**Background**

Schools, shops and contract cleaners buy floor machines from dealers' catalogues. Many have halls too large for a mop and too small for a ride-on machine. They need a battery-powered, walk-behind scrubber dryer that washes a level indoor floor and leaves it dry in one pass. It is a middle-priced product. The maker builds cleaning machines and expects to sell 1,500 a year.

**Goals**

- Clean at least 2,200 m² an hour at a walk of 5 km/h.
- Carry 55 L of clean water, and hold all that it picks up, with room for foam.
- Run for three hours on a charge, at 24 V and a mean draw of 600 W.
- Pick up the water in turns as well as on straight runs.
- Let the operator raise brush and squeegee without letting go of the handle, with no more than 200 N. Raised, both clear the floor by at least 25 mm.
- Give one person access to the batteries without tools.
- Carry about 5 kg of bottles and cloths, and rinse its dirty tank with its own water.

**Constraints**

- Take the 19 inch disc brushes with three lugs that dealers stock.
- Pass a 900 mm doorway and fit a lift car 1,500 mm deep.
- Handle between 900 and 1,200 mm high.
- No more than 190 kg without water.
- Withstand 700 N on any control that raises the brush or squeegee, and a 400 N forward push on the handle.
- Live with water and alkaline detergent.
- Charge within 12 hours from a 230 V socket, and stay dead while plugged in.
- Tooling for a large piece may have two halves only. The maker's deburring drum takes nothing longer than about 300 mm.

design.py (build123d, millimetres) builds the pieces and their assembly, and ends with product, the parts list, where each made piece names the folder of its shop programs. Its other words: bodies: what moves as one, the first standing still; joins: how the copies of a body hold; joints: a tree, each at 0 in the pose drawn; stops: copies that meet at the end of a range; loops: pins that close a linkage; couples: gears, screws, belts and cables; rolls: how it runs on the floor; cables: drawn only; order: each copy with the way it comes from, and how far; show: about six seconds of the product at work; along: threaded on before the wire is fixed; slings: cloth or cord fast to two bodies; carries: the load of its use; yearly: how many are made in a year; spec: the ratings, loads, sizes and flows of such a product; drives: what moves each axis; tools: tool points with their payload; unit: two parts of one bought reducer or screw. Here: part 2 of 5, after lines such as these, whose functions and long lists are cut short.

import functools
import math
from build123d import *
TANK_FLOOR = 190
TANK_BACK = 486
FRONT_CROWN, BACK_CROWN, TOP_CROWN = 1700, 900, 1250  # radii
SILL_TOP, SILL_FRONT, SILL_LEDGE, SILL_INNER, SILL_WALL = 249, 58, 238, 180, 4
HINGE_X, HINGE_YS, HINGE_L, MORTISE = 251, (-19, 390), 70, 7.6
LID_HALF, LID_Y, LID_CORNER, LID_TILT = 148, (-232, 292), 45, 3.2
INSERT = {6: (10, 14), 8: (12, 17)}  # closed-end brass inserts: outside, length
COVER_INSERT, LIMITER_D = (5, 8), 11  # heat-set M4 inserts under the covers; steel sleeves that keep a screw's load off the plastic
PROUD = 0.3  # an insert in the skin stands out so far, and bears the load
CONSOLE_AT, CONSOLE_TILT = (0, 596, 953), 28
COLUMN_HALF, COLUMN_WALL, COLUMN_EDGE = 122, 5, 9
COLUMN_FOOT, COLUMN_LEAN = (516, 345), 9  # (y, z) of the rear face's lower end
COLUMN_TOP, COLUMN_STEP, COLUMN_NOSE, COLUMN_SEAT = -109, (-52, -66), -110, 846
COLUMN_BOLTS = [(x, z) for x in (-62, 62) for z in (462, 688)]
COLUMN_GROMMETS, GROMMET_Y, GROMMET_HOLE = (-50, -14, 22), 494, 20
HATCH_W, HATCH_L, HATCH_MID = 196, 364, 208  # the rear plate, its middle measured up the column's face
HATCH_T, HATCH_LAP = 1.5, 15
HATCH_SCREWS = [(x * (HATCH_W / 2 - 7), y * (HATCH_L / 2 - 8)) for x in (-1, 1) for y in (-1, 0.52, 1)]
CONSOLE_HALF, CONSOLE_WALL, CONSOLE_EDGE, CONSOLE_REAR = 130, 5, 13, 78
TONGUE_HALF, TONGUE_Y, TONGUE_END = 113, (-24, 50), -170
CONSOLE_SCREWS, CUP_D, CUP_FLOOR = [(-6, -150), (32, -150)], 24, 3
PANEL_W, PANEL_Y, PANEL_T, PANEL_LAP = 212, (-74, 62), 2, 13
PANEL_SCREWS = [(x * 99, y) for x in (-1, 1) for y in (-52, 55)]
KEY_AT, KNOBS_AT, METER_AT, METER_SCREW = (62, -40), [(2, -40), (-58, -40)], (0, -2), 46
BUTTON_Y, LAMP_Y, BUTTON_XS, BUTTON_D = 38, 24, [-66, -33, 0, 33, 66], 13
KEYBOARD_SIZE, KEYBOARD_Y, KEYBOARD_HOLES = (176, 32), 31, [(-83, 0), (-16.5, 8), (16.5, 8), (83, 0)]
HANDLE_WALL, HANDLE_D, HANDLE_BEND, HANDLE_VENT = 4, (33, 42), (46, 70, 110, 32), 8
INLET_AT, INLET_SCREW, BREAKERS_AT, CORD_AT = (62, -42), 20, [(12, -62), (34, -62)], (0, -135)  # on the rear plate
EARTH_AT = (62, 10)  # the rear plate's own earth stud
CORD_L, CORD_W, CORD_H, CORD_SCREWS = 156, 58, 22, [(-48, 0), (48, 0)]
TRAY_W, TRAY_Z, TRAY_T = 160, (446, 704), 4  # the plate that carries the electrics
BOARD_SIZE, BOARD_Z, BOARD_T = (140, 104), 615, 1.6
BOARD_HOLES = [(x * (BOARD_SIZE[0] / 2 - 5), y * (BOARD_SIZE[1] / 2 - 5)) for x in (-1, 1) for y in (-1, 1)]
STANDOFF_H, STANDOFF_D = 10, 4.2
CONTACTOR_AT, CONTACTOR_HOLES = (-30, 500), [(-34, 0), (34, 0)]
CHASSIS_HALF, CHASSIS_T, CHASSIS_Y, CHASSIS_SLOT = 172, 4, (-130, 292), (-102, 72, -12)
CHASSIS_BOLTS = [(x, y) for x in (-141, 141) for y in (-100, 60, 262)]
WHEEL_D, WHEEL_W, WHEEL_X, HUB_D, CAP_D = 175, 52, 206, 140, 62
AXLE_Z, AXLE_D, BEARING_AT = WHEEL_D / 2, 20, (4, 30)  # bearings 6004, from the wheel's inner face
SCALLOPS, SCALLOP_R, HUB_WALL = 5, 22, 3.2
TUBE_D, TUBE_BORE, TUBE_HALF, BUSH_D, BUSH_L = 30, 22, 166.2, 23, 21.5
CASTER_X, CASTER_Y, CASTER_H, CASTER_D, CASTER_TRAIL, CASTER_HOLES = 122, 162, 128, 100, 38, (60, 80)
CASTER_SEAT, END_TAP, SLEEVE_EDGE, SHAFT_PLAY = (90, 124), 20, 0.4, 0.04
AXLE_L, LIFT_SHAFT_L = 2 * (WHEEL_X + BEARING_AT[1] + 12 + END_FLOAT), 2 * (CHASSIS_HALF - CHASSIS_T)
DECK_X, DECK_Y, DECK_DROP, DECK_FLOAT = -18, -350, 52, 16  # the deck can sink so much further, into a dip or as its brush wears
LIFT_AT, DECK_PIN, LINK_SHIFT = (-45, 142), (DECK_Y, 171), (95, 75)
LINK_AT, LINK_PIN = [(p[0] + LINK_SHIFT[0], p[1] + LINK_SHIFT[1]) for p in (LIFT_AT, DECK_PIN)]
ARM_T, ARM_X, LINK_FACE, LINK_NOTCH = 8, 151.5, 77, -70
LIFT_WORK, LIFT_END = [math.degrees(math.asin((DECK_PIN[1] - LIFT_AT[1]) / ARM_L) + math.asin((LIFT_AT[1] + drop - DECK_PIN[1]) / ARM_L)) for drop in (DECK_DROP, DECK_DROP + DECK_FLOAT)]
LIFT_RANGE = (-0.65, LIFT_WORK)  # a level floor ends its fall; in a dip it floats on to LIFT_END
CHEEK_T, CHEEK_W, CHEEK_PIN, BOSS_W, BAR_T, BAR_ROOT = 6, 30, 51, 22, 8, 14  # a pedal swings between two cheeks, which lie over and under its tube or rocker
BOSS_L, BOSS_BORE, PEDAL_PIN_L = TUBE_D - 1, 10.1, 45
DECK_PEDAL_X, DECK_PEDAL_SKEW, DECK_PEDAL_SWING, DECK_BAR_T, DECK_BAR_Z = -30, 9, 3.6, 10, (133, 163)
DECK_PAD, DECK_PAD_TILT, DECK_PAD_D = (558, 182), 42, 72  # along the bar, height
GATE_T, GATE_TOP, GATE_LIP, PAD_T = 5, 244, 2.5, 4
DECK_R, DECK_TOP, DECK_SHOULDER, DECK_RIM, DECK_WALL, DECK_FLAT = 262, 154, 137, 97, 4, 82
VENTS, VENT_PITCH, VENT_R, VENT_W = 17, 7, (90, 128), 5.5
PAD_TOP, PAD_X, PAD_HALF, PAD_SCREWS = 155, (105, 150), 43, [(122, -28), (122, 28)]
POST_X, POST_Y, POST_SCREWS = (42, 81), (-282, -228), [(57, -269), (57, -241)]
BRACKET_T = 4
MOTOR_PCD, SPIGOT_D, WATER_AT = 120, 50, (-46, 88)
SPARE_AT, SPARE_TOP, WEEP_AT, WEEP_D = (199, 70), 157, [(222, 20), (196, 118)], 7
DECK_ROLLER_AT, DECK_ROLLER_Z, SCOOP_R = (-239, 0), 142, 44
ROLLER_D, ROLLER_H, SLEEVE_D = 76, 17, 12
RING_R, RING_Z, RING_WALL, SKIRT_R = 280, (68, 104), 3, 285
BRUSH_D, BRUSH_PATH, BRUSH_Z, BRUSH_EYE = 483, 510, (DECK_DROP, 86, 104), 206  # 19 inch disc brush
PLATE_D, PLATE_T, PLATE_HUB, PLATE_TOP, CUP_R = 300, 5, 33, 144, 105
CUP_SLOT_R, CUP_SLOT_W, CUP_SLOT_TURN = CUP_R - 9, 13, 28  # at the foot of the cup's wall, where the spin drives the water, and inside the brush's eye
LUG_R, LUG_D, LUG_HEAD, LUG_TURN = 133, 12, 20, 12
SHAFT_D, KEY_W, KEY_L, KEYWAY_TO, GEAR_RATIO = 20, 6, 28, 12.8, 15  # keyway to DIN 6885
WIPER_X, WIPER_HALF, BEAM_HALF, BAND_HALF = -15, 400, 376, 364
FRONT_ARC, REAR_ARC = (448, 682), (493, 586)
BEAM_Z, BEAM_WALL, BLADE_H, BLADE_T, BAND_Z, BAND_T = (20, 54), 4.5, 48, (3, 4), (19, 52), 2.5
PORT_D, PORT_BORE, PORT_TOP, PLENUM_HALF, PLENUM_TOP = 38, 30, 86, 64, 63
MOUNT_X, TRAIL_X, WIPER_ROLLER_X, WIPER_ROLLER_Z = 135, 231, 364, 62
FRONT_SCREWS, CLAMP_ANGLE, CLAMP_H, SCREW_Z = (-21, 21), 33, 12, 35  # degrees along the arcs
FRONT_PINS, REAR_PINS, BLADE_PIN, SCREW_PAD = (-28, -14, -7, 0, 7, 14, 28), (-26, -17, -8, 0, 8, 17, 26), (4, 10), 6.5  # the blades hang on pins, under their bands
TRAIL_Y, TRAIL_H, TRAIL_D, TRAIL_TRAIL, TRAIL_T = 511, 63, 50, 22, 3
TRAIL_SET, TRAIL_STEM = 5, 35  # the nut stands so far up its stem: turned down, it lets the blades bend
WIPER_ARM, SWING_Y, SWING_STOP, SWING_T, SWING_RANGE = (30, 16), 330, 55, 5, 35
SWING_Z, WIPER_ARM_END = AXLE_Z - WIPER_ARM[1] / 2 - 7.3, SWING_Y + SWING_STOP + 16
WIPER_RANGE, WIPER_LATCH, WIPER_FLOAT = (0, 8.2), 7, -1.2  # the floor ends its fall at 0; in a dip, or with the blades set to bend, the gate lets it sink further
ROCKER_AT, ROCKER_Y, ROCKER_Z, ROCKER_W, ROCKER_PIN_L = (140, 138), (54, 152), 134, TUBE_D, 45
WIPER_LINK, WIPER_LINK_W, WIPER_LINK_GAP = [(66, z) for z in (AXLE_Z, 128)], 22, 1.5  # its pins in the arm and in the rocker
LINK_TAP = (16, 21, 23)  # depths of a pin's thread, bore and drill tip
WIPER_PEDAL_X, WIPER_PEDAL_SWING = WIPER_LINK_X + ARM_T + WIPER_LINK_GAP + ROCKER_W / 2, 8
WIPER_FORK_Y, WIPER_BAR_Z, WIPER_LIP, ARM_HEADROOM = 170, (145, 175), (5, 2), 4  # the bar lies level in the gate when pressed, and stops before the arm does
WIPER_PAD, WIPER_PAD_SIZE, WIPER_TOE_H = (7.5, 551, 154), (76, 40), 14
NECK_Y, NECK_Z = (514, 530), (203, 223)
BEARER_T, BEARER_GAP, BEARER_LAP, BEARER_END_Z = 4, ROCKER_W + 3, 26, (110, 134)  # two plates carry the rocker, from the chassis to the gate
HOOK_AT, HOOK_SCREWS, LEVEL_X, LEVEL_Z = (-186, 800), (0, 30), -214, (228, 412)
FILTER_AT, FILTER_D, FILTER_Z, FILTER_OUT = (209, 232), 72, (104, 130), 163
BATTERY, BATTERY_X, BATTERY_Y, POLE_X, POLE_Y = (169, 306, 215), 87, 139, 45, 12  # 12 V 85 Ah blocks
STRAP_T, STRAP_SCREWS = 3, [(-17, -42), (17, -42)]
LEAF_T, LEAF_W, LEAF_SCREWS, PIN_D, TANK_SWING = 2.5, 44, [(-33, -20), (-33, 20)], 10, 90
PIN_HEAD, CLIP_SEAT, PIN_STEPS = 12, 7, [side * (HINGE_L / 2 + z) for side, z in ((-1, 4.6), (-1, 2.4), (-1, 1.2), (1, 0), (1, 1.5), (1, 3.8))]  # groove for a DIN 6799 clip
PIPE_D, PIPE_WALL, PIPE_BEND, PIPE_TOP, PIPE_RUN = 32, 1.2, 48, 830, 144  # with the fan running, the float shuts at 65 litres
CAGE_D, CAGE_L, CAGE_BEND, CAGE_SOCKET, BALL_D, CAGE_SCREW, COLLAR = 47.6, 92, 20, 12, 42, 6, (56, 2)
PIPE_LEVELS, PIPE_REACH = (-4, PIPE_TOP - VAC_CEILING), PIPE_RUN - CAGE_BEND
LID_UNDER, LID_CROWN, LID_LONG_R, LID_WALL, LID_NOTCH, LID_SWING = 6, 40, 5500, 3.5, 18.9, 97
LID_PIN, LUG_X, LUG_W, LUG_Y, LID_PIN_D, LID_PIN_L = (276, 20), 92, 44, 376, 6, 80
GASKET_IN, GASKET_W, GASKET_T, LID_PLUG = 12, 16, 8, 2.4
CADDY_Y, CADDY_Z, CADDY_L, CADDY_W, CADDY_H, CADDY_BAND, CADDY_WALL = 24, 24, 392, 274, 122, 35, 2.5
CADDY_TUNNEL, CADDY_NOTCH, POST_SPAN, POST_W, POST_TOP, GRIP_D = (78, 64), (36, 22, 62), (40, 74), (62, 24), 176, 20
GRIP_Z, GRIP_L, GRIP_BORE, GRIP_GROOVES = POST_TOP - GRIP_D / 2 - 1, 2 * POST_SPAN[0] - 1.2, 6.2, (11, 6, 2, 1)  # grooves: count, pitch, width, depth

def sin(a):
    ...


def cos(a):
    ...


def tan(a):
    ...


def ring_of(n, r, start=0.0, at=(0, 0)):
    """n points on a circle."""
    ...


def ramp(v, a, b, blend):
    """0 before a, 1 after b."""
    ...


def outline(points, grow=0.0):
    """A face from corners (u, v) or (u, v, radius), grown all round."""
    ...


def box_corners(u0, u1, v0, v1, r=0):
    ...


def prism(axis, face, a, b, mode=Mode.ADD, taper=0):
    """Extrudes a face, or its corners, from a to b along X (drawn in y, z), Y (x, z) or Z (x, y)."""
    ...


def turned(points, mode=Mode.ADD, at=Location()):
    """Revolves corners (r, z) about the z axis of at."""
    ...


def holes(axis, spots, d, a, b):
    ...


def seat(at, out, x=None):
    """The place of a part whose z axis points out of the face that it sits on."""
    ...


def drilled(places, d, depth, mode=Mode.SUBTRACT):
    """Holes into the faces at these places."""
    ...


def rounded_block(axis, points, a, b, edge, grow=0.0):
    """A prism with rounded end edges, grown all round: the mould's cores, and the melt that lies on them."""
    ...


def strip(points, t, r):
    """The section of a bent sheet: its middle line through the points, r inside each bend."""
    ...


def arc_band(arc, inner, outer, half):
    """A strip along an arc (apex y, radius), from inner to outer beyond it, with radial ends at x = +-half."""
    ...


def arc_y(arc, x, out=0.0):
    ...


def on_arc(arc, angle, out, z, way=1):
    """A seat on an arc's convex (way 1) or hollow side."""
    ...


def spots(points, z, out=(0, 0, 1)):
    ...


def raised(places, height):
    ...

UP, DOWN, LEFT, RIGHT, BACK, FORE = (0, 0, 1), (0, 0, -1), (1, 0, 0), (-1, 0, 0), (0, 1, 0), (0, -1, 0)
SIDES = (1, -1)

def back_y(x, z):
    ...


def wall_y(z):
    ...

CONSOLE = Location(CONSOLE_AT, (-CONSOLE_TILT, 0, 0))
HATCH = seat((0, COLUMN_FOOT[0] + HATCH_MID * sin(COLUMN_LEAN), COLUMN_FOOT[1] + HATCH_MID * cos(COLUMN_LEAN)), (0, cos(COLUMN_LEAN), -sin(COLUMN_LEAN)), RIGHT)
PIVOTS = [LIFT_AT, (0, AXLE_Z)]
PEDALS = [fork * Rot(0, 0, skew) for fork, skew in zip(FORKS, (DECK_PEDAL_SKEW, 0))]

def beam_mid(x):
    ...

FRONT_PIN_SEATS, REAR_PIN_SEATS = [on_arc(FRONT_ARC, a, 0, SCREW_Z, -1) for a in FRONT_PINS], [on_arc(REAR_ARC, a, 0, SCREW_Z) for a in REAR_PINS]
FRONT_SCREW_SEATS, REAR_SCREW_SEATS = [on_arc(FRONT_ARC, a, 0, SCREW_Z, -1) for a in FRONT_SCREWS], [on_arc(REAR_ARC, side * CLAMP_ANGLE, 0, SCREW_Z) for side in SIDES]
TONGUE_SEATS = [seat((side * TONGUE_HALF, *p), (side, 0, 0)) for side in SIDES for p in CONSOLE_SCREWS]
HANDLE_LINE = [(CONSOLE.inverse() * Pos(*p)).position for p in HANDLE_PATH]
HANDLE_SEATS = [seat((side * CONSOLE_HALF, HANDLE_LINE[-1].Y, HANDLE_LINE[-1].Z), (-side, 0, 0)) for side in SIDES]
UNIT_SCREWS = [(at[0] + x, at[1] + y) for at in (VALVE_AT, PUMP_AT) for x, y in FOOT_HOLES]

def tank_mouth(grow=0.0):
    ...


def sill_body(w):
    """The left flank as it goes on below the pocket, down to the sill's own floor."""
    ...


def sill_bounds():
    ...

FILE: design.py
@functools.cache
def make_left_sill():
    # The rail under the flank's pocket is a piece of its own, welded on, since a two-part tank mould can't free it
    with BuildPart() as sill:
        add(sill_bounds())
        add(sill_body(0), mode=Mode.INTERSECT)
        add(sill_body(SILL_WALL), mode=Mode.SUBTRACT)
    return sill.part


def make_right_sill():
    with BuildPart() as sill:
        mirror(make_left_sill(), about=Plane.YZ)
    return sill.part


def from_console(y, z):
    return (CONSOLE_AT[1] + y * cos(CONSOLE_TILT) + z * sin(CONSOLE_TILT), CONSOLE_AT[2] - y * sin(CONSOLE_TILT) + z * cos(CONSOLE_TILT))


def column_body(w):
    front, foot, neck = TANK_BACK + PROUD, COLUMN_FOOT[1], 772
    profile = [(back_y(0, foot) + 1, foot, 10), (*COLUMN_FOOT, 10), (COLUMN_FOOT[0] + (neck - foot) * tan(COLUMN_LEAN), neck, 110), (*from_console(CONSOLE_REAR - 4, COLUMN_TOP), 10),
               (*from_console(COLUMN_STEP[0], COLUMN_TOP), 3), (*from_console(*COLUMN_STEP), 14), (*from_console(COLUMN_NOSE, COLUMN_STEP[1]), 11), (wall_y(900) + 11, 900, 40), (wall_y(COLUMN_SEAT) + 11, COLUMN_SEAT, 11), (front, COLUMN_SEAT, 3), (front, 436, 60)]
    with BuildPart() as body:
        prism("X", outline(profile, -w), w - COLUMN_HALF, COLUMN_HALF - w)
        fillet([e for f in body.faces().filter_by(Axis.X) for e in f.edges()], COLUMN_EDGE - w)
    return body.part


def hatch_opening():
    return outline(box_corners(-HATCH_W / 2, HATCH_W / 2, -HATCH_L / 2, HATCH_L / 2, HATCH_LAP + 10), -HATCH_LAP)


def tongue_opening():
    return outline(box_corners(-TONGUE_HALF, TONGUE_HALF, *TONGUE_Y, 7), 0.5)


def column_holes():
    bolts = [seat((x, TANK_BACK + PROUD, z), FORE) for x, z in COLUMN_BOLTS]
    return [(bolts, LIMITER_D), ([HATCH * Pos(*p) for p in HATCH_SCREWS], COVER_INSERT[0]), (spots([(x, GROMMET_Y) for x in COLUMN_GROMMETS], COLUMN_FOOT[1], DOWN), GROMMET_HOLE),
            ([CONSOLE * p * Pos(0, 0, COLUMN_HALF - TONGUE_HALF) for p in TONGUE_SEATS], 20)]


def make_column():
    with BuildPart() as column:
        add(column_body(0))
        add(column_body(COLUMN_WALL), mode=Mode.SUBTRACT)
        for face, frame in ((hatch_opening(), HATCH), (tongue_opening(), CONSOLE * Pos(0, 0, COLUMN_TOP))):
            extrude(face.moved(frame * Pos(0, 0, 1)), COLUMN_WALL + 3, dir=-frame.z_axis.direction, mode=Mode.SUBTRACT)
        for places, d in column_holes():
            drilled(places, d, COLUMN_WALL + 1)
    return column.part


def console_body(w):
    step, gap = COLUMN_STEP, 1.5
    profile = [(CONSOLE_REAR, COLUMN_TOP - 30), (CONSOLE_REAR, 0, 15), (-86, 0, 30), (COLUMN_NOSE - 2, -15, 20), (COLUMN_NOSE - 2, COLUMN_TOP - 30)]
    with BuildPart() as body:
        prism("X", outline(profile, -w), w - CONSOLE_HALF, CONSOLE_HALF - w)
        fillet([e for f in body.faces().filter_by(Axis.X) for e in f.edges() if e.center().Z > COLUMN_TOP], CONSOLE_EDGE - w)
        prism("X", outline([(-200, step[1] + gap), (step[0] + gap, step[1] + gap, 14 + gap), (step[0] + gap, COLUMN_TOP, 9), (200, COLUMN_TOP), (200, -300), (-200, -300)], w), -200, 200, Mode.SUBTRACT)
        sole = [e for f in body.faces() if f.normal_at().Z < -0.1 or f.center().Z < step[1] and abs(f.center().Y - step[0]) < 10 and abs(f.center().X) < 1 for e in f.edges()]
        fillet([e for e in sole if sum(e.is_same(o) for o in sole) == 1], 6.5 - w)
        prism("Z", outline(box_corners(-TONGUE_HALF, TONGUE_HALF, *TONGUE_Y, 7), -w), TONGUE_END + w, COLUMN_TOP + 10)
        fillet(body.faces().sort_by(Axis.Z)[0].edges(), 6.5 - w)
        if w:
            fillet([e for e in body.edges() if abs(e.center().Z - COLUMN_TOP - w) < 0.01 and abs(e.center().X) < TONGUE_HALF and TONGUE_Y[0] < e.center().Y < TONGUE_Y[1]], w)
    return body.part


def panel_opening():
    return outline(box_corners(-PANEL_W / 2, PANEL_W / 2, *PANEL_Y, PANEL_LAP + 10), -PANEL_LAP)


def console_holes():
    return [(TONGUE_SEATS, INSERT[8][0]), ([Pos(*p) for p in PANEL_SCREWS], COVER_INSERT[0]), ([seat((0, sum(TONGUE_Y) / 2, TONGUE_END), DOWN)], 40)]


def make_console():
    with BuildPart() as console:
        add(console_body(0))
        add(console_body(CONSOLE_WALL), mode=Mode.SUBTRACT)
        prism("Z", panel_opening(), -CONSOLE_WALL - 2, 1, Mode.SUBTRACT)
        for places, d in console_holes():
            drilled(places, d, CONSOLE_WALL + 1)
    return console.part


def handle_stations():
    """(point, direction, diameter) from end to end of the loop."""
    corners = [Vector(-p.X, p.Y, p.Z) for p in HANDLE_LINE[:0:-1]] + HANDLE_LINE[1:]
    radii, edges, last = (*HANDLE_BEND[::-1], *HANDLE_BEND), [], corners[0]
    for a, p, b, r in zip(corners, corners[1:], corners[2:], radii):
        u, v = (p - a).normalized(), (b - p).normalized()
        reach = r * tan(u.get_angle(v) / 2)
        edges += [Edge.make_line(last, p - u * reach), Edge.make_tangent_arc(p - u * reach, u, last := p + v * reach)]
    path = Wire([*edges, Edge.make_line(last, corners[-1])])
    return [(path @ (t := k / 60), path % t, HANDLE_D[0] + (HANDLE_D[1] - HANDLE_D[0]) * ramp(abs(t - 0.5), 0.14, 0.36, 0.06)) for k in range(61)]


def handle_body(w):
    with BuildPart() as body:
        add(Solid.make_loft([Wire.make_circle(d / 2 - w, Plane(p, x_dir=way.cross(Vector(UP)), z_dir=way)) for p, way, d in handle_stations()]))
        if w:
            holes("X", [(HANDLE_LINE[-1].Y, HANDLE_LINE[-1].Z)], HANDLE_D[1], -CONSOLE_HALF - w, CONSOLE_HALF + w)
    return body.part


def make_handle():
    # Moulded by itself and hot-plate welded to the console, since one two-part mould can't free both
    with BuildPart() as handle:
        add(handle_body(0))
        add(handle_body(HANDLE_WALL), mode=Mode.SUBTRACT)
        drilled(HANDLE_SEATS, HANDLE_VENT, HANDLE_WALL + 2)
    return handle.part


def lid_z(x, y):
    return LID_CROWN - x * x / (2 * TOP_CROWN) - (y - CADDY_Y) ** 2 / (2 * LID_LONG_R)


def lid_body(w):
    crown = Face.make_surface_from_array_of_points([[(x, y, lid_z(x, y) - w) for x in range(-180, 181, 60)] for y in range(-280, 361, 80)], tol=0.001)
    with BuildPart() as body:
        prism("Z", outline(box_corners(-LID_HALF, LID_HALF, *LID_Y, LID_CORNER), -w), LID_PLUG + w, LID_CROWN + 5)
        with BuildPart(mode=Mode.SUBTRACT) as rebate:  # the gasket lies round the plug that this leaves
            prism("Z", box_corners(-200, 200, -300, 350), -10, LID_UNDER + w)
            prism("Z", tank_mouth(GASKET_IN - w), -10, LID_UNDER + w, Mode.SUBTRACT)
            if w:
                fillet(rebate.faces().sort_by(Axis.Z)[-1].inner_wires()[0].edges(), w)
        extrude(crown, 60, dir=UP, mode=Mode.SUBTRACT)
        fillet(body.faces().filter_by(GeomType.BSPLINE).edges(), LID_WALL + 1.5 - w)
        prism("X", outline([(LID_Y[1] - 16, LID_UNDER - 10), (LID_Y[1] + 10, LID_UNDER - 10), (LID_Y[1] + 10, LID_UNDER + 16)], w), -200, 200, Mode.SUBTRACT)
        add(rounded_block("Z", box_corners(-CADDY_W / 2 + 3, CADDY_W / 2 - 3, CADDY_Y - CADDY_L / 2 + 3, CADDY_Y + CADDY_L / 2 - 3, 15), CADDY_Z, 90, 1, w), mode=Mode.SUBTRACT)
        for side in SIDES:
            prism("Z", outline(box_corners(side * LUG_X - LUG_W / 2 - 1, side * LUG_X + LUG_W / 2 + 1, LID_PIN[0] - LID_NOTCH, LID_Y[1] + 30, 3), w), -10, 90, Mode.SUBTRACT)
    return body.part


def make_lid():
    with BuildPart() as lid:
        add(lid_body(0))
        add(lid_body(LID_WALL), mode=Mode.SUBTRACT)
        holes("X", [LID_PIN], LID_PIN_D + 0.4, -LID_HALF - 1, LID_HALF + 1)
    return lid.part


# ---------------------------------------------------------------- sheet metal
def make_chassis():
    t, half, (y0, y1), (x0, x1, slot_y) = CHASSIS_T, CHASSIS_HALF, CHASSIS_Y, CHASSIS_SLOT
    with BuildPart() as chassis:
        prism("Y", strip([(t / 2 - half, 55), (t / 2 - half, TANK_FLOOR - t / 2), (half - t / 2, TANK_FLOOR - t / 2), (half - t / 2, 55)], t, t), y0, y1)
        prism("X", [(y0, 200), (y0, 158, 10), (-78, 112, 30), (-34, 62, 22), (34, 62, 22), (92, 145, 30), (y1, 145), (y1, 200)], -200, 200, Mode.INTERSECT)
        prism("Z", [(x0, slot_y, 12), (x1, slot_y, 12), (x1, y1 + 5), (x0, y1 + 5)], 180, 200, Mode.SUBTRACT)
        prism("Z", [(LINK_FACE - ARM_T - 5, y0 - 5), (LINK_FACE + 2, y0 - 5), (LINK_FACE + 2, LINK_NOTCH, 6), (LINK_FACE - ARM_T - 5, LINK_NOTCH, 6)], 180, 200, Mode.SUBTRACT)
        holes("X", [(0, AXLE_Z)], AXLE_D + 0.3, -200, 200)
        holes("X", [LIFT_AT], 8.5, -200, 200)
        holes("X", [(FILTER_AT[1], FILTER_OUT)], 18, 150, 200)
        holes("Z", CHASSIS_BOLTS, 10, 180, 200)
        holes("Z", UNIT_SCREWS, 5.5, 180, 200)
    return chassis.part

def make_caster_seat():
    t, (w, l), top = CHASSIS_T, CASTER_SEAT, TANK_FLOOR - CHASSIS_T - CASTER_H
    with BuildPart() as bracket:
        prism("X", strip([(t / 2 - l / 2, top), (t / 2 - l / 2, t / 2), (l / 2 - t / 2, t / 2), (l / 2 - t / 2, top)], t, t), 3 - w / 2, w / 2 - 3)
        holes("Z", [(x * CASTER_HOLES[0] / 2, y * CASTER_HOLES[1] / 2) for x in SIDES for y in SIDES], 9, -1, t + 1)
    return bracket.part


def swung(point, pivot, angle):
    u, v = point[0] - pivot[0], point[1] - pivot[1]
    return (pivot[0] + u * cos(angle) - v * sin(angle), pivot[1] + u * sin(angle) + v * cos(angle))


def rocker_turn(lift):
    """The rocker's angle when the squeegee's arm is lifted by so many degrees."""
    foot, head = Vector(swung(WIPER_LINK[0], PIVOTS[1], lift)) - Vector(ROCKER_AT), Vector(WIPER_LINK[1]) - Vector(ROCKER_AT)
    corner = math.acos((foot.length ** 2 + head.length ** 2 - math.dist(*WIPER_LINK) ** 2) / (2 * foot.length * head.length))
    return head.get_angle(foot) - math.degrees(corner)


ROCKER_TURN = rocker_turn(WIPER_RANGE[1])


def make_gate_plate():
    # The pedals' notches and the end stops of both lifts
    y0, y1 = CHASSIS_Y[1], CHASSIS_Y[1] + GATE_T
    level = lambda pivot, z, angle, y: pivot[1] + (z - pivot[1]) / cos(angle) + (y - pivot[0]) * tan(angle)
    flank = lambda k, skew, side, y: PEDALS[k].position.X - (y - PEDALS[k].position.Y) * tan(skew) + side * (DECK_BAR_T, BAR_T)[k] / 2 / cos(skew)
    free, rest, axle = DECK_PEDAL_SKEW - DECK_PEDAL_SWING, DECK_PEDAL_SKEW, PIVOTS[1]
    sole, roof, notch, lip = level(LIFT_AT, DECK_BAR_Z[0], LIFT_RANGE[0], y1), DECK_BAR_Z[1], flank(0, rest, -1, y1), flank(0, free, -1, y1) - 1
    deck_slot = [(flank(0, free, 1, y0) + 3, GATE_TOP + 5), (flank(0, free, 1, y0) + 0.1, roof), (flank(0, free, 1, y0) + 0.1, sole), (notch, sole), (notch, roof), (lip - 5, roof), (lip - 5, roof - GATE_LIP), (lip, roof - GATE_LIP), (lip, GATE_TOP + 5)]
    latch, near, far = level(ROCKER_AT, WIPER_BAR_Z[1], rocker_turn(WIPER_LATCH) - ROCKER_TURN, y1), flank(1, 0, -1, y0), flank(1, -WIPER_PEDAL_SWING, 1, y1)
    edge, (lip_w, lip_h) = near + BAR_T + 2, WIPER_LIP
    wiper_slot = [(near, GATE_TOP + 5), (near, WIPER_BAR_Z[0]), (far, WIPER_BAR_Z[0]), (far, latch), (edge + lip_w, latch), (edge + lip_w, latch - lip_h), (edge, latch - lip_h), (edge, GATE_TOP + 5)]
    window = [level(axle, AXLE_Z - WIPER_ARM[1] / 2, WIPER_FLOAT, y1), level(axle, AXLE_Z + WIPER_ARM[1] / 2, WIPER_RANGE[1], y1) + ARM_HEADROOM]
    with BuildPart() as gate:
        prism("Y", [(-CHASSIS_HALF, TANK_FLOOR - 1, 6), (-CHASSIS_HALF, 145, 6), (-110, 122, 20), (-62, 112, 12), (-46, 62, 10), (16, 62, 10), (40, 104, 12), (110, 122, 20), (CHASSIS_HALF, 145, 6), (CHASSIS_HALF, TANK_FLOOR - 1, 6),
                    (near + 44, TANK_FLOOR - 1, 6), (near + 44, GATE_TOP - 20, 6), (near - 14, GATE_TOP - 20, 4), (near - 14, 200, 8), (-40, 200, 8), (-40, GATE_TOP, 4), (-104, GATE_TOP, 6), (-104, TANK_FLOOR - 1, 6)], y0, y1)
        for cut in (deck_slot, wiper_slot, box_corners(WIPER_X - WIPER_ARM[0] / 2 - 1.5, WIPER_X + WIPER_ARM[0] / 2 + 1.5, *window, 1)):
            prism("Y", cut, y0 - 1, y1 + 1, Mode.SUBTRACT)
    return gate.part


def make_link_lug():
    with BuildPart() as lug:
        y, z = LINK_AT
        prism("X", [(y - 26, TANK_FLOOR), (y + 26, TANK_FLOOR), (y + 12, z + 14, 10), (y - 12, z + 14, 10)], LINK_FACE, LINK_FACE + BRACKET_T)
        holes("X", [LINK_AT], 8.2, 0, 100)
    return lug.part


def make_lift_arm():
    # The horn behind the pivot meets the chassis at the end of the deck's float
    (ay, az), (by, bz) = LIFT_AT, DECK_PIN
    horn = swung((ay + 38, TANK_FLOOR - CHASSIS_T), LIFT_AT, -LIFT_END)
    heel = swung((ay + 48, TANK_FLOOR - CHASSIS_T), LIFT_AT, -LIFT_END)
    with BuildPart() as arm:
        prism("X", [(by - 12, bz - 12, 11), (-222, bz - 14, 200), (-104, az + 2, 120), (ay - 26, az - 24, 30), (ay + 24, az - 24, 22), (heel[0], heel[1] - 14, 10), heel, horn,
                    (ay + 8, az + 24, 14), (-100, az + 29, 60), (-215, bz + 12, 200), (by - 12, bz + 12, 11)], 0, ARM_T)
        holes("X", [LIFT_AT], TUBE_D + 0.3, -1, ARM_T + 1)
        holes("X", [DECK_PIN], 12, -1, ARM_T + 1)
    return arm.part


def make_deck_link():
    with BuildPart() as link:
        with BuildSketch(Plane.YZ):
            SlotCenterPoint([(a + b) / 2 for a, b in zip(LINK_AT, LINK_PIN)], LINK_PIN, 15)
            with Locations(LINK_AT, LINK_PIN):
                Circle(11)
                Circle(6, mode=Mode.SUBTRACT)
        extrude(amount=ARM_T)
    return link.part


def make_pedal_cheek():
    half, root = CHEEK_W / 2, -CHEEK_PIN - 9
    with BuildPart() as cheek:
        prism("Z", [(-half, root, 2), (half, root, 2), (half, half, 12), (-half, half, 12)], 0, CHEEK_T)
        holes("Z", [(0, 0)], BOSS_BORE, -1, CHEEK_T + 1)
    return cheek.part


def make_pedal_boss():
    with BuildPart() as boss:
        Box(BOSS_W, BOSS_W, BOSS_L)
        Hole(BOSS_BORE / 2)
    return boss.part


def make_deck_pedal():
    (low, high), (u, z), up = [v - LIFT_AT[1] for v in DECK_BAR_Z], DECK_PAD, LIFT_AT[1]
    toe = [(u + way * 22 * cos(DECK_PAD_TILT), z - up - way * 22 * sin(DECK_PAD_TILT)) for way in SIDES]
    with BuildPart() as bar:
        prism("X", [(BOSS_W / 2, -BAR_ROOT), (70, -BAR_ROOT, 100), (215, low, 100), (312, low, 100), (450, low + 19, 150), toe[0], toe[1], (348, high, 150), (215, high, 100), (70, BAR_ROOT, 100), (BOSS_W / 2, BAR_ROOT)], -DECK_BAR_T / 2, DECK_BAR_T / 2)
    return bar.part


def make_deck_pedal_pad():
    with BuildPart() as pad:
        Cylinder(DECK_PAD_D / 2, PAD_T, align=(Align.CENTER, Align.CENTER, Align.MIN))
    return pad.part


def make_rocker_bearer():
    (y, z), (low, high), front, back, top = ROCKER_AT, BEARER_END_Z, CHASSIS_SLOT[2], CHASSIS_Y[1], TANK_FLOOR - CHASSIS_T
    with BuildPart() as bearer:
        prism("X", [(front - BEARER_LAP, top), (front - BEARER_LAP, top - 16, 6), (40, 152, 60), (88, 152, 15), (y - 20, z - 17, 20), (back, low), (back, high), (y + 85, high, 60), (90, 171, 100), (front, top)], 0, BEARER_T)
        holes("X", [ROCKER_AT], BOSS_BORE, -1, BEARER_T + 1)
    return bearer.part


def link_thread(place):
    """The blind M8 hole for a link pin."""
    thread, bore, tip = LINK_TAP
    turned([(0, 0), (4, 0), (4, -thread), (3.4, -thread), (3.4, -bore), (0, -tip)], Mode.SUBTRACT, place)


def make_pedal_rocker():
    half = ROCKER_W / 2
    with BuildPart() as rocker:
        prism("X", box_corners(*ROCKER_Y, ROCKER_Z - half, ROCKER_Z + half), -half, half)
        holes("X", [ROCKER_AT], 12, -half, half)
        link_thread(seat((-half, *WIPER_LINK[1]), RIGHT))
    return rocker.part


def make_squeegee_link():
    with BuildPart() as link:
        with BuildSketch(Plane.YZ):
            SlotCenterPoint([(a + b) / 2 for a, b in zip(*WIPER_LINK)], WIPER_LINK[1], WIPER_LINK_W)
            with Locations(*WIPER_LINK):
                Circle(6, mode=Mode.SUBTRACT)
        extrude(amount=ARM_T)
    return link.part


def make_squeegee_pedal():
    # Root and toe are given at rest; the run through the gate and the neck as they lie when pressed
    (low, high), (front, back), (under, over), (_, y, z), root, gate = WIPER_BAR_Z, NECK_Y, NECK_Z, WIPER_PAD, WIPER_FORK_Y + BOSS_W / 2, CHASSIS_Y[1]
    pressed = lambda *corners: [(*swung(c, ROCKER_AT, -ROCKER_TURN), c[2]) for c in corners]
    toe, tip = y - WIPER_PAD_SIZE[1] / 2, y + WIPER_PAD_SIZE[1] / 2 - PAD_T
    corners = [(root, ROCKER_Z - BAR_ROOT), (root + 20, ROCKER_Z - BAR_ROOT, 40), *pressed((gate - 42, low, 60), (gate + 35, low, 90), (front - 66, under, 60), (front, under, 30)),
               (toe - (back - front), z - WIPER_TOE_H, WIPER_TOE_H), (tip, z - WIPER_TOE_H, 4), (tip, z), (toe, z),
               *pressed((back, over, 46), (front - 72, over, 80), (gate + 28, high, 60), (gate - 50, high, 90)), (root + 12, ROCKER_Z + BAR_ROOT, 20), (root, ROCKER_Z + BAR_ROOT)]
    with BuildPart() as bar:
        prism("X", corners, -BAR_T / 2, BAR_T / 2)
    return bar.part


def make_squeegee_pedal_pad():
    with BuildPart() as pad:
        with BuildSketch():
            RectangleRounded(*WIPER_PAD_SIZE, 6)
            with Locations(*[(x, 0) for x in (-28, -17, -6, 5, 28)]):
                SlotOverall(28, 5, 90, mode=Mode.SUBTRACT)
        extrude(amount=PAD_T)
    return pad.part


def make_deck_bracket():
    t, (x0, x1), top = BRACKET_T, PAD_X, DECK_PIN[1] + 12 - PAD_TOP
    with BuildPart() as bracket:
        prism("Y", strip([(x0, t / 2), (x1 - t / 2, t / 2), (x1 - t / 2, top)], t, t), -PAD_HALF, PAD_HALF)
        holes("Z", PAD_SCREWS, 9, -1, t + 1)
        holes("X", [(0, DECK_PIN[1] - PAD_TOP)], 8.2, x1 - t - 1, x1 + 1)
    return bracket.part


def make_link_post():
    t, (x0, x1), (y0, y1), (y, z) = BRACKET_T, POST_X, POST_Y, LINK_PIN
    with BuildPart() as post:
        prism("Y", strip([(x0, PAD_TOP + t / 2), (x1 - t / 2, PAD_TOP + t / 2), (x1 - t / 2, z + 12)], t, t), y0, y1)
        prism("X", [(y0, 150), (y1, 150), (y1, 182, 20), (y + 11, z + 12, 9), (y - 11, z + 12, 9), (y0, 182, 20)], 0, 100, Mode.INTERSECT)
        holes("Z", POST_SCREWS, 9, 150, 165)
        holes("X", [LINK_PIN], 8.2, LINK_FACE - 1, 100)
    return post.part


def make_swing_plate():
    y = beam_mid(MOUNT_X)
    half = [(26, SWING_Y - 22, 24), (MOUNT_X + 30, y - 16, 18), (MOUNT_X + 12, y + 22, 16), (MOUNT_X - 44, y + 22, 20), (40, y - 24, 30)]
    with BuildPart() as plate:
        prism("Z", half + [(-x, v, r) for x, v, r in half[::-1]], 0, SWING_T)
        holes("Z", [(0, SWING_Y)], 10.3, -1, SWING_T + 1)
        holes("Z", [(side * MOUNT_X, y) for side in SIDES], 9, -1, SWING_T + 1)
        with BuildSketch():
            SlotArc(Edge.make_circle(SWING_STOP, Plane((0, SWING_Y, 0)), 90 - SWING_RANGE + 0.15, 90 + SWING_RANGE - 0.15), 10.3)
        extrude(amount=SWING_T, mode=Mode.SUBTRACT)
    return plate.part


def make_trail_bracket():
    t, reach, rise = TRAIL_T, TRAIL_Y - beam_mid(TRAIL_X), TRAIL_H + TRAIL_SET + 6.8 - BEAM_Z[1]
    with BuildPart() as bracket:
        prism("X", strip([(-17, -t / 2), (40, -t / 2), (40, rise - t / 2), (reach + 17, rise - t / 2)], t, 4), -17, 17)
        prism("Z", box_corners(-17, 17, -17, reach + 17, 7), -10, 40, Mode.INTERSECT)
        holes("Z", [(0, 0), (0, reach)], 8.5, -10, 40)
    return bracket.part


def make_front_band():
    with BuildPart() as band:
        prism("Z", arc_band(FRONT_ARC, -BLADE_T[0] - BAND_T, -BLADE_T[0], BAND_HALF), *BAND_Z)
        drilled([on_arc(FRONT_ARC, a, -BLADE_T[0] - BAND_T, SCREW_Z, -1) for a in FRONT_SCREWS], 5.5, BAND_T + 1)
    return band.part


def make_rear_band():
    with BuildPart() as band:
        prism("Z", arc_band(REAR_ARC, BLADE_T[1], BLADE_T[1] + BAND_T, BAND_HALF + 10), *BAND_Z)
        drilled([on_arc(REAR_ARC, side * CLAMP_ANGLE, BLADE_T[1] + BAND_T, SCREW_Z) for side in SIDES], 6.6, BAND_T + 1)
        with Locations(*[on_arc(REAR_ARC, a, BLADE_T[1], BAND_Z[0]) for a in (-24, 0, 24)]):
            Box(16, 14, 10, mode=Mode.SUBTRACT)
    return band.part


def make_front_blade():
    with BuildPart() as blade:
        prism("Z", arc_band(FRONT_ARC, -BLADE_T[0], 0, WIPER_HALF), 0, BLADE_H)
        drilled(raised(FRONT_SCREW_SEATS, BLADE_T[0]), 6, BLADE_T[0] + 1)
        drilled(raised(FRONT_PIN_SEATS, BLADE_T[0]), BLADE_PIN[0] + 1, BLADE_T[0] + 1)
        with Locations(*[on_arc(FRONT_ARC, a, 0, 0) for a in range(-6, 7, 2)]):  # notches let water and air in
            Box(16, 5, 10, mode=Mode.SUBTRACT)
    return blade.part


def make_rear_blade():
    with BuildPart() as blade:
        prism("Z", arc_band(REAR_ARC, 0, BLADE_T[1], WIPER_HALF), 0, BLADE_H)
        drilled(raised(REAR_SCREW_SEATS, BLADE_T[1]), 7, BLADE_T[1] + 1)
        drilled(raised(REAR_PIN_SEATS, BLADE_T[1]), BLADE_PIN[0] + 1, BLADE_T[1] + 1)
    return blade.part


def make_band_clamp():
    sag = 20 ** 2 / (2 * (REAR_ARC[1] + BLADE_T[1] + BAND_T))
    with BuildPart() as clamp:
        prism("X", strip([(-21, -sag), (-21, CLAMP_H - 1), (21, CLAMP_H - 1), (21, -sag)], 2, 2), -15, 15)
        holes("Z", [(0, 0)], 6.6, 5, 15)
    return clamp.part


def hinge_leaf(knuckles, way):
    """A leaf lies in its mortise and curls round the pin."""
    r = MORTISE - LEAF_T
    with BuildPart() as leaf:
        for y0, y1 in knuckles:
            with BuildSketch(Plane.XZ.offset(-y0)):
                Circle(MORTISE)
                Circle(r, mode=Mode.SUBTRACT)
                Polygon((0, 0), (0, way * 10), (-10, way * 10), (-10, 0), align=None, mode=Mode.SUBTRACT)
            extrude(amount=y1 - y0, dir=BACK)
            prism("Y", box_corners(-12, 0, *sorted((way * r, way * MORTISE))), y0, y1)
        prism("Z", [(-LEAF_W, -HINGE_L / 2, 5), (-10, -HINGE_L / 2), (-10, HINGE_L / 2), (-LEAF_W, HINGE_L / 2, 5)], *sorted((way * r, way * MORTISE)))
        holes("Z", LEAF_SCREWS, 6.6, -10, 10)
    return leaf.part


def make_lower_leaf():
    return hinge_leaf([(-HINGE_L / 2, -16.3), (16.3, HINGE_L / 2)], -1)


def make_upper_leaf():
    return hinge_leaf([(-16, 16)], 1)


def make_battery_strap():
    t, front, top = STRAP_T, BATTERY_Y - BATTERY[1] / 2 - STRAP_T / 2, BATTERY[2] + STRAP_T / 2
    with BuildPart() as strap:
        prism("X", strip([(STRAP_SCREWS[0][1] - 13, t / 2), (front - 2, t / 2), (front - 2, top), (BATTERY_Y + 40, top)], t, t), -29, 29)
        holes("Z", STRAP_SCREWS, 9, -1, t + 1)
    return strap.part


def make_panel():
    (y0, y1), half = PANEL_Y, PANEL_W / 2
    with BuildPart() as panel:
        prism("Z", [(-half, y1, 7), (-half, y0 + 16, 7), (16 - half, y0, 7), (half - 16, y0, 7), (half, y0 + 16, 7), (half, y1, 7)], 0, PANEL_T)
        for points, d in ((PANEL_SCREWS, 4.5), ([KEY_AT], 22.3), (KNOBS_AT, 7.3), ([(x, BUTTON_Y) for x in BUTTON_XS], BUTTON_D + 0.8), ([(x, LAMP_Y) for x in BUTTON_XS], 5.5),
                          ([(x, KEYBOARD_Y + y) for x, y in KEYBOARD_HOLES], STANDOFF_D), ([(METER_AT[0] + side * METER_SCREW, METER_AT[1]) for side in SIDES], 3.4)):
            holes("Z", points, d, -1, PANEL_T + 1)
        prism("Z", box_corners(KEY_AT[0] - 1.7, KEY_AT[0] + 1.7, KEY_AT[1], KEY_AT[1] + 13), -1, PANEL_T + 1, Mode.SUBTRACT)
        prism("Z", box_corners(METER_AT[0] - 36, METER_AT[0] + 36, METER_AT[1] - 11, METER_AT[1] + 11, 1), -1, PANEL_T + 1, Mode.SUBTRACT)
    return panel.part


def make_rear_plate():
    with BuildPart() as plate:
        prism("Z", box_corners(-HATCH_W / 2, HATCH_W / 2, -HATCH_L / 2, HATCH_L / 2, 8), 0, HATCH_T)
        for points, d in ((HATCH_SCREWS, 4.5), (BREAKERS_AT, 10.3), ([CORD_AT], 6), ([(CORD_AT[0] + x, CORD_AT[1] + y) for x, y in CORD_SCREWS], 4.5), ([(INLET_AT[0], INLET_AT[1] + side * INLET_SCREW) for side in SIDES], 3.4), ([EARTH_AT], 4)):
            holes("Z", points, d, -1, HATCH_T + 1)
        prism("Z", box_corners(INLET_AT[0] - 10, INLET_AT[0] + 10, INLET_AT[1] - 14, INLET_AT[1] + 14, 2), -1, HATCH_T + 1, Mode.SUBTRACT)
    return plate.part


def make_electrics_plate():
    with BuildPart() as plate:
        prism("Z", box_corners(-TRAY_W / 2, TRAY_W / 2, *TRAY_Z, 12), 0, TRAY_T)
        holes("Z", COLUMN_BOLTS, 9, -1, TRAY_T + 1)
        holes("Z", [(x, BOARD_Z + y) for x, y in BOARD_HOLES], STANDOFF_D, -1, TRAY_T + 1)
        holes("Z", [(CONTACTOR_AT[0] + x, CONTACTOR_AT[1] + y) for x, y in CONTACTOR_HOLES], 5, -1, TRAY_T + 1)
    return plate.part


def make_gun_hook():
    with BuildPart() as hook:
        prism("X", strip([(HOOK_SCREWS[1] + 13, 1), (-48, 1), (-48, 52), (-32, 52)], 2, 2), -23, 23)
        prism("Z", [(-23, -60), (23, -60), (23, -24, 10), (12, HOOK_SCREWS[1] + 13, 9), (-12, HOOK_SCREWS[1] + 13, 9), (-23, -24, 10)], -1, 60, Mode.INTERSECT)
        prism("Y", box_corners(-11, 11, 13, 70, 5), -60, -20, Mode.SUBTRACT)
        holes("Z", [(0, up) for up in HOOK_SCREWS], 6.6, -1, 3)
    return hook.part


def make_lid_gasket():
    with BuildPart() as gasket:
        prism("Z", tank_mouth(GASKET_IN + GASKET_W), 0, GASKET_T)
        prism("Z", tank_mouth(GASKET_IN - 1.6), 0, GASKET_T, Mode.SUBTRACT)
    return gasket.part


def make_vacuum_gasket():
    with BuildPart() as gasket:
        turned(box_corners(34, 64, -GASKET_T, 0))
    return gasket.part


# ---------------------------------------------------------------- turned, sawn and bent pieces
def shaft(length, d):
    """A plain shaft along z, tapped M8 at both ends."""
    with BuildPart() as bar:
        Cylinder(d / 2, length)
        chamfer(bar.edges().filter_by(GeomType.CIRCLE), 1)
        for side in SIDES:
            turned([(0, side * length / 2), (4, side * length / 2), (4, side * (length / 2 - END_TAP)), (3.4, side * (length / 2 - END_TAP)), (3.4, side * (length / 2 - END_TAP - 5)), (0, side * (length / 2 - END_TAP - 7))], Mode.SUBTRACT)
    return bar.part


def make_axle():
    return shaft(AXLE_L, AXLE_D - SHAFT_PLAY)


def make_lift_shaft():
    return shaft(LIFT_SHAFT_L, AXLE_D - SHAFT_PLAY)


def make_pivot_tube():
    with BuildPart() as tube:
        Cylinder(TUBE_D / 2, 2 * TUBE_HALF)
        Hole(TUBE_BORE / 2)
        for side in SIDES:
            turned([(0, side * TUBE_HALF), (BUSH_D / 2 + 0.5, side * TUBE_HALF), (BUSH_D / 2, side * (TUBE_HALF - 0.5)), (BUSH_D / 2, side * (TUBE_HALF - BUSH_L)), (0, side * (TUBE_HALF - BUSH_L))], Mode.SUBTRACT)
    return tube.part


def sleeve(outer, inner, length):
    with BuildPart() as tube:
        turned(box_corners(inner / 2, outer / 2, 0, length))
        chamfer(tube.edges().filter_by(GeomType.CIRCLE).group_by(SortBy.RADIUS)[-1], SLEEVE_EDGE)
    return tube.part


def make_axle_spacer():
    return sleeve(26, 21, WHEEL_X + BEARING_AT[0] - CHASSIS_HALF)


def make_bearing_spacer():
    return sleeve(26, 21, BEARING_AT[1] - BEARING_AT[0] - 12)


def make_roller_sleeve():
    return sleeve(SLEEVE_D, 8.5, ROLLER_H + 1)


def make_squeegee_arm():
    w, h = WIPER_ARM
    with BuildPart() as arm:
        prism("X", box_corners(TUBE_D / 2, WIPER_ARM_END, -h / 2, h / 2), -w / 2, w / 2)
        holes("Z", [(0, SWING_Y), (0, SWING_Y + SWING_STOP)], 8, -h, h)
        link_thread(seat((w / 2, WIPER_LINK[0][0], 0), LEFT))
    return arm.part


def make_hinge_pin():
    r, (tip, nose, groove, neck, rim, crown) = PIN_D / 2 - 0.05, PIN_STEPS
    with BuildPart() as pin:
        turned([(0, tip), (r - 1.7, tip), (r, nose), (r, groove), (CLIP_SEAT / 2, groove), (CLIP_SEAT / 2, groove + 1), (r, groove + 1), (r, neck), (PIN_HEAD / 2, neck), (PIN_HEAD / 2, rim), (PIN_HEAD / 2 - 2.3, crown), (0, crown)])
    return pin.part


def make_screw_cup():
    deep = COLUMN_HALF - TONGUE_HALF
    with BuildPart() as cup:
        turned([(LIMITER_D / 2, 0), (9.7, 0, 0.8), (9.9, deep), (CUP_D / 2, deep), (CUP_D / 2 - 0.1, deep + 1.2), (7.7, deep + 1.2), (7.5, CUP_FLOOR, 0.4), (LIMITER_D / 2, CUP_FLOOR)])
    return cup.part


def make_caddy_grip():
    r, half, bore, (count, pitch, width, deep) = GRIP_D / 2, GRIP_L / 2, GRIP_BORE / 2, GRIP_GROOVES
    grooves = [(r - cut, pitch * (k - (count - 1) / 2) + side * width / 2) for k in range(count) for cut, side in ((0, -1), (deep, -1), (deep, 1), (0, 1))]
    with BuildPart() as grip:
        turned([(bore, -half), (r, -half), *grooves, (r, half), (bore, half)])
    return grip.part


def make_standpipe():
    foot, top = PIPE_LEVELS
    with BuildPart() as pipe:
        with BuildLine(Plane.YZ) as line:
            FilletPolyline((0, foot), (0, top), (-PIPE_REACH, top), radius=PIPE_BEND)
        with BuildSketch(Plane.XY.offset(foot)):
            Circle(PIPE_D / 2)
            Circle(PIPE_D / 2 - PIPE_WALL, mode=Mode.SUBTRACT)
        sweep(path=line.line)
        drilled([pipe_pilot()], 3.3, PIPE_WALL + 1)
    return pipe.part


def pipe_pilot():
    return seat((PIPE_D / 2, CAGE_SCREW - PIPE_REACH, PIPE_LEVELS[1]), LEFT)


def make_standpipe_collar():
    # It stands on the grommet, so that the suction can't draw the pipe into the fan
    with BuildPart() as collar:
        turned(box_corners(PIPE_D / 2 + 0.1, COLLAR[0] / 2, 0, COLLAR[1]))
    return collar.part


def board(size, bores):
    with BuildPart() as card:
        prism("Z", box_corners(-size[0] / 2, size[0] / 2, -size[1] / 2, size[1] / 2), 0, BOARD_T)
        holes("Z", bores, 3.2, -1, 3)
    return card.part


def make_control_board():
    return board(BOARD_SIZE, BOARD_HOLES)


def make_key_board():
    return board(KEYBOARD_SIZE, KEYBOARD_HOLES)


# ---------------------------------------------------------------- die castings
def deck_z(r):
    return DECK_TOP - (DECK_TOP - DECK_SHOULDER) * max(r - DECK_FLAT, 0) / (DECK_R - DECK_FLAT)


def deck_pads():
    return [*(box_corners(*sorted((side * PAD_X[0] - DECK_X, side * PAD_X[1] - DECK_X)), -PAD_HALF, PAD_HALF, 7) for side in SIDES), box_corners(POST_X[0] - DECK_X, POST_X[1] - DECK_X, POST_Y[0] - DECK_Y, POST_Y[1] - DECK_Y, 7)]


def deck_taps():
    """Tapped holes: (x, y), thread, the face's height, depth."""
    pads = [(side * x - DECK_X, y) for side in SIDES for x, y in PAD_SCREWS] + [(x - DECK_X, y - DECK_Y) for x, y in POST_SCREWS]
    return [*((p, 8, PAD_TOP, 16) for p in pads), (DECK_ROLLER_AT, 8, DECK_ROLLER_Z, 20), (SPARE_AT, 12, SPARE_TOP, 24), (WATER_AT, 12, PAD_TOP, 14)]


def deck_vents():
    with BuildPart() as vents:
        for k in range(VENTS):
            extrude(outline(box_corners(*VENT_R, -VENT_W / 2, VENT_W / 2, 2)).moved(Location((0, 0, DECK_TOP), (0, 0, -90 + VENT_PITCH * (k - (VENTS - 1) / 2)))), 12, dir=DOWN, taper=3)
    return vents.part


def deck_shell():
    w, r = DECK_WALL, DECK_R
    with BuildPart() as deck:
        turned([(0, DECK_TOP), (DECK_FLAT, DECK_TOP), (r, DECK_SHOULDER, 5), (r + 1, DECK_RIM + w), (r + 7, DECK_RIM + w), (r + 7.2, DECK_RIM), (0, DECK_RIM)])
        for pad in deck_pads():
            prism("Z", outline(pad), PAD_TOP, PAD_TOP - 16, taper=-3)
        turned([(0, DECK_SHOULDER - 1), (SCOOP_R - 2, DECK_SHOULDER - 1, 2), (SCOOP_R + 2, DECK_TOP), (0, DECK_TOP)], Mode.SUBTRACT, Pos(*DECK_ROLLER_AT))
        with BuildPart(mode=Mode.SUBTRACT):
            turned([(0, DECK_TOP - w), (DECK_FLAT, DECK_TOP - w), (r - w, deck_z(r - w) - w, 2), (r - w + 1.5, DECK_RIM - 1), (0, DECK_RIM - 1)])
            for pad in deck_pads():
                prism("Z", outline(pad, -w), PAD_TOP - w, PAD_TOP - 16, taper=-3)
            turned([(0, DECK_SHOULDER - 1 - w), (SCOOP_R + 1, DECK_SHOULDER - 1 - w, 4), (SCOOP_R + 2 + w, DECK_TOP), (0, DECK_TOP)], Mode.SUBTRACT, Pos(*DECK_ROLLER_AT))
            for a in (-25, 25, 70, 100, 150, 205):  # ribs
                rib = outline([(DECK_FLAT - 6, DECK_TOP - 2), (DECK_FLAT + 6, DECK_TOP - 12), (r - 2, DECK_SHOULDER - 16), (r - 2, DECK_SHOULDER - 2)]).moved(Rot(0, 0, a) * Plane.XZ.location)
                add(Solid.make_loft([Wire.make_polygon([Vector(v) + rib.normal_at() * side * (1.2 + 0.04 * (v.Z - DECK_SHOULDER + 16)) for v in rib.outer_wire().vertices().sort_by(rib.outer_wire())]) for side in SIDES]), mode=Mode.SUBTRACT)
        for at, d, top, deep in deck_taps():
            waist = top - 6 if d == 8 else deck_z(math.hypot(*at)) - w / 2
            turned([(0, top), (d / 2 + 3.5, top), (d / 2 + 4, waist), (d / 2 + 3.4, top - deep), (0, top - deep)], at=Pos(*at))
    return deck.part

def make_deck():
    with BuildPart() as deck:
        add(deck_shell())
        add(deck_vents(), mode=Mode.SUBTRACT)
        for at, d, top, deep in deck_taps():
            holes("Z", [at], d, top - deep - 1, top + 1)
        holes("Z", [(0, 0)], SPIGOT_D, DECK_TOP - 10, DECK_TOP + 1)
        holes("Z", ring_of(4, MOTOR_PCD / 2, 45), 9, DECK_TOP - 10, DECK_TOP + 1)
        holes("Z", WEEP_AT, WEEP_D, DECK_SHOULDER - 5, DECK_TOP)
    return deck.part


def plate_windows():
    """Six slots that let the water through, and the keyholes for the brush's lugs."""
    with BuildPart() as windows:
        for a in range(0, 360, 60):
            with BuildSketch(Plane.XY.offset(BRUSH_Z[2] + PLATE_T)):
                SlotArc(Edge.make_circle(CUP_SLOT_R, Plane.XY, a - CUP_SLOT_TURN / 2, a + CUP_SLOT_TURN / 2), CUP_SLOT_W)
            extrude(amount=-PLATE_T, taper=3.5)
        for k, at in enumerate(ring_of(3, LUG_R, LUG_TURN)):
            with BuildSketch(Plane.XY.offset(BRUSH_Z[2] + PLATE_T)):
                SlotArc(Edge.make_circle(LUG_R, Plane.XY, 120 * k, 120 * k + LUG_TURN), LUG_D + 1.2)
            extrude(amount=-PLATE_T, taper=3.5)
            turned([(0, BRUSH_Z[2]), (LUG_HEAD / 2 + 0.7, BRUSH_Z[2]), (LUG_HEAD / 2 + 1.1, BRUSH_Z[2] + PLATE_T), (0, BRUSH_Z[2] + PLATE_T)], at=Pos(*at))
    return windows.part


def plate_casting():
    z0, z1, hub = BRUSH_Z[2], BRUSH_Z[2] + PLATE_T, PLATE_HUB / 2
    with BuildPart() as plate:
        turned([(0, z0), (PLATE_D / 2, z0), (PLATE_D / 2 - 0.3, z1), (CUP_R + 4, z1, 2), (CUP_R + 3.3, z1 + 20), (CUP_R + 0.8, z1 + 20), (CUP_R, z1, 2), (hub + 0.6, z1, 2), (hub - 0.4, PLATE_TOP), (0, PLATE_TOP)])
        for a in range(30, 360, 60):
            add(Solid.make_loft([Wire.make_polygon([Rot(0, 0, a) * Vertex(r, side * (2 - 0.04 * (z - z1)), z) for r, z in ((hub - 2, z1 - 1), (CUP_R + 1.5, z1 - 1), (CUP_R + 1.5, z1 + 5), (hub - 2, z1 + 24))]) for side in SIDES]))
        add(plate_windows(), mode=Mode.SUBTRACT)
    return plate.part


def make_drive_plate():
    with BuildPart() as plate:
        add(plate_casting())
        holes("Z", [(0, 0)], SHAFT_D, BRUSH_Z[2] - 1, PLATE_TOP + 1)
        prism("Z", box_corners(0, KEYWAY_TO, -KEY_W / 2, KEY_W / 2), BRUSH_Z[2] - 1, PLATE_TOP + 1, Mode.SUBTRACT)
    return plate.part


def beam_plan(inset, half):
    """The beam's outline between its arcs."""
    ends = [[Vector(side * half, arc_y(arc, half, out)) for side in SIDES] for arc, out in ((FRONT_ARC, inset), (REAR_ARC, -inset))]
    arcs = [Edge.make_three_point_arc(a, (0, y), b) for (a, b), y in zip(ends, (FRONT_ARC[0] + inset, REAR_ARC[0] - inset))]
    return Face(Wire([*arcs, *(Edge.make_line(a, b) for a, b in zip(*ends))]))


def beam_taps():
    return [((side * x, beam_mid(x)), top) for side in SIDES for x, top in ((MOUNT_X, SWING_Z), (TRAIL_X, BEAM_Z[1] + 0.01), (WIPER_ROLLER_X, WIPER_ROLLER_Z))]


def beam_sole(top):
    """Where a tapped hole comes out below."""
    return BEAM_Z[1] - (16 if top < BEAM_Z[1] + 1 else BEAM_WALL)


def beam_chamber():
    (z0, z1), w = BEAM_Z, BEAM_WALL
    with BuildPart() as room:
        prism("Z", beam_plan(w - 0.4, BEAM_HALF - w + 0.4), z0 - 1, z1 - w, taper=1.2)  # a wall shuts each end
        prism("Z", beam_plan(w + 2, PLENUM_HALF - w), z1 - w - 1, PLENUM_TOP - w, taper=2)
        turned([(0, z1), (PORT_BORE / 2 + 0.8, z1), (PORT_BORE / 2, PORT_TOP - 3), (0, PORT_TOP - 3)], at=Pos(0, beam_mid(0)))
    return room.part


def beam_casting():
    z0, z1 = BEAM_Z
    with BuildPart() as beam:
        prism("Z", beam_plan(0, BEAM_HALF), z0, z1, taper=0.6)
        prism("Z", beam_plan(2, PLENUM_HALF), z1, PLENUM_TOP, taper=3)
        turned([(0, z1), (PORT_D / 2, z1), (PORT_D / 2 - 0.3, PORT_TOP), (0, PORT_TOP)], at=Pos(0, beam_mid(0)))
        for at, top in beam_taps():
            if top > z1 + 1:
                turned([(0, z1 - 1), (8.4, z1 - 1), (8, top), (0, top)], at=Pos(*at))
        add(beam_chamber(), mode=Mode.SUBTRACT)
        for at, top in beam_taps():
            if top < z1 + 1:
                turned([(0, beam_sole(top)), (6.6, beam_sole(top)), (7, z1 - 1), (0, z1 - 1)], at=Pos(*at))
        for place in FRONT_SCREW_SEATS + REAR_SCREW_SEATS:  # pads inside the walls give the bands' screws their thread
            pad = Plane((place.position.X, place.position.Y, z1 - 2), x_dir=place.z_axis.direction, z_dir=UP).location
            extrude(outline(box_corners(-SCREW_PAD - 0.3, -1.5, -8, 8, 2)).moved(pad), z1 - SCREW_Z + 5, dir=DOWN, taper=1)
    return beam.part


def make_squeegee_beam():
    with BuildPart() as beam:
        add(beam_casting())
        holes("Z", [(0, beam_mid(0))], PORT_BORE, PORT_TOP - 4, PORT_TOP + 1)
        for at, top in beam_taps():
            holes("Z", [at], 8, beam_sole(top) - 0.5, top + 1)
        drilled(FRONT_SCREW_SEATS, 5, SCREW_PAD + 1)
        drilled(REAR_SCREW_SEATS, 6, SCREW_PAD + 1)
        drilled(FRONT_PIN_SEATS + REAR_PIN_SEATS, BLADE_PIN[0], BEAM_WALL + 1)
    return beam.part


# ---------------------------------------------------------------- mouldings
def ring_inner(z):
    return RING_R - RING_WALL - (z - RING_Z[0]) * tan(5)


def make_splash_ring():
    (z0, z1), lip = RING_Z, DECK_RIM + DECK_WALL
    with BuildPart() as ring:
        turned([(RING_R, z0), (RING_R - (z1 - z0) * tan(5), z1, 4), (DECK_R + 2.6, z1), (DECK_R + 2.4, lip), (ring_inner(lip), lip, 1), (ring_inner(z0), z0)])
    return ring.part


def hub_front(w):
    """The wheel's dished face with its scallops, and all that lies in front of it; w further in."""
    rim, top = HUB_D / 2 - HUB_WALL, WHEEL_W - 1
    with BuildPart() as front:
        turned([(0, top - 7 - w), (CAP_D / 2 + 2, top - 7 - w), (rim + 1, top - 1.5 - w), (rim + 1, top + 5), (0, top + 5)])
        for at in ring_of(SCALLOPS, rim):
            turned([(0, top - 13 - w), (SCALLOP_R - 2 + w, top - 13 - w, 2 + w), (SCALLOP_R + w, top + 5), (0, top + 5)], at=Pos(*at))
        turned([(0, 20), (rim - 0.8 + w / 10, 20), (rim + w / 10, top + 5), (0, top + 5)], Mode.INTERSECT)
    return front.part
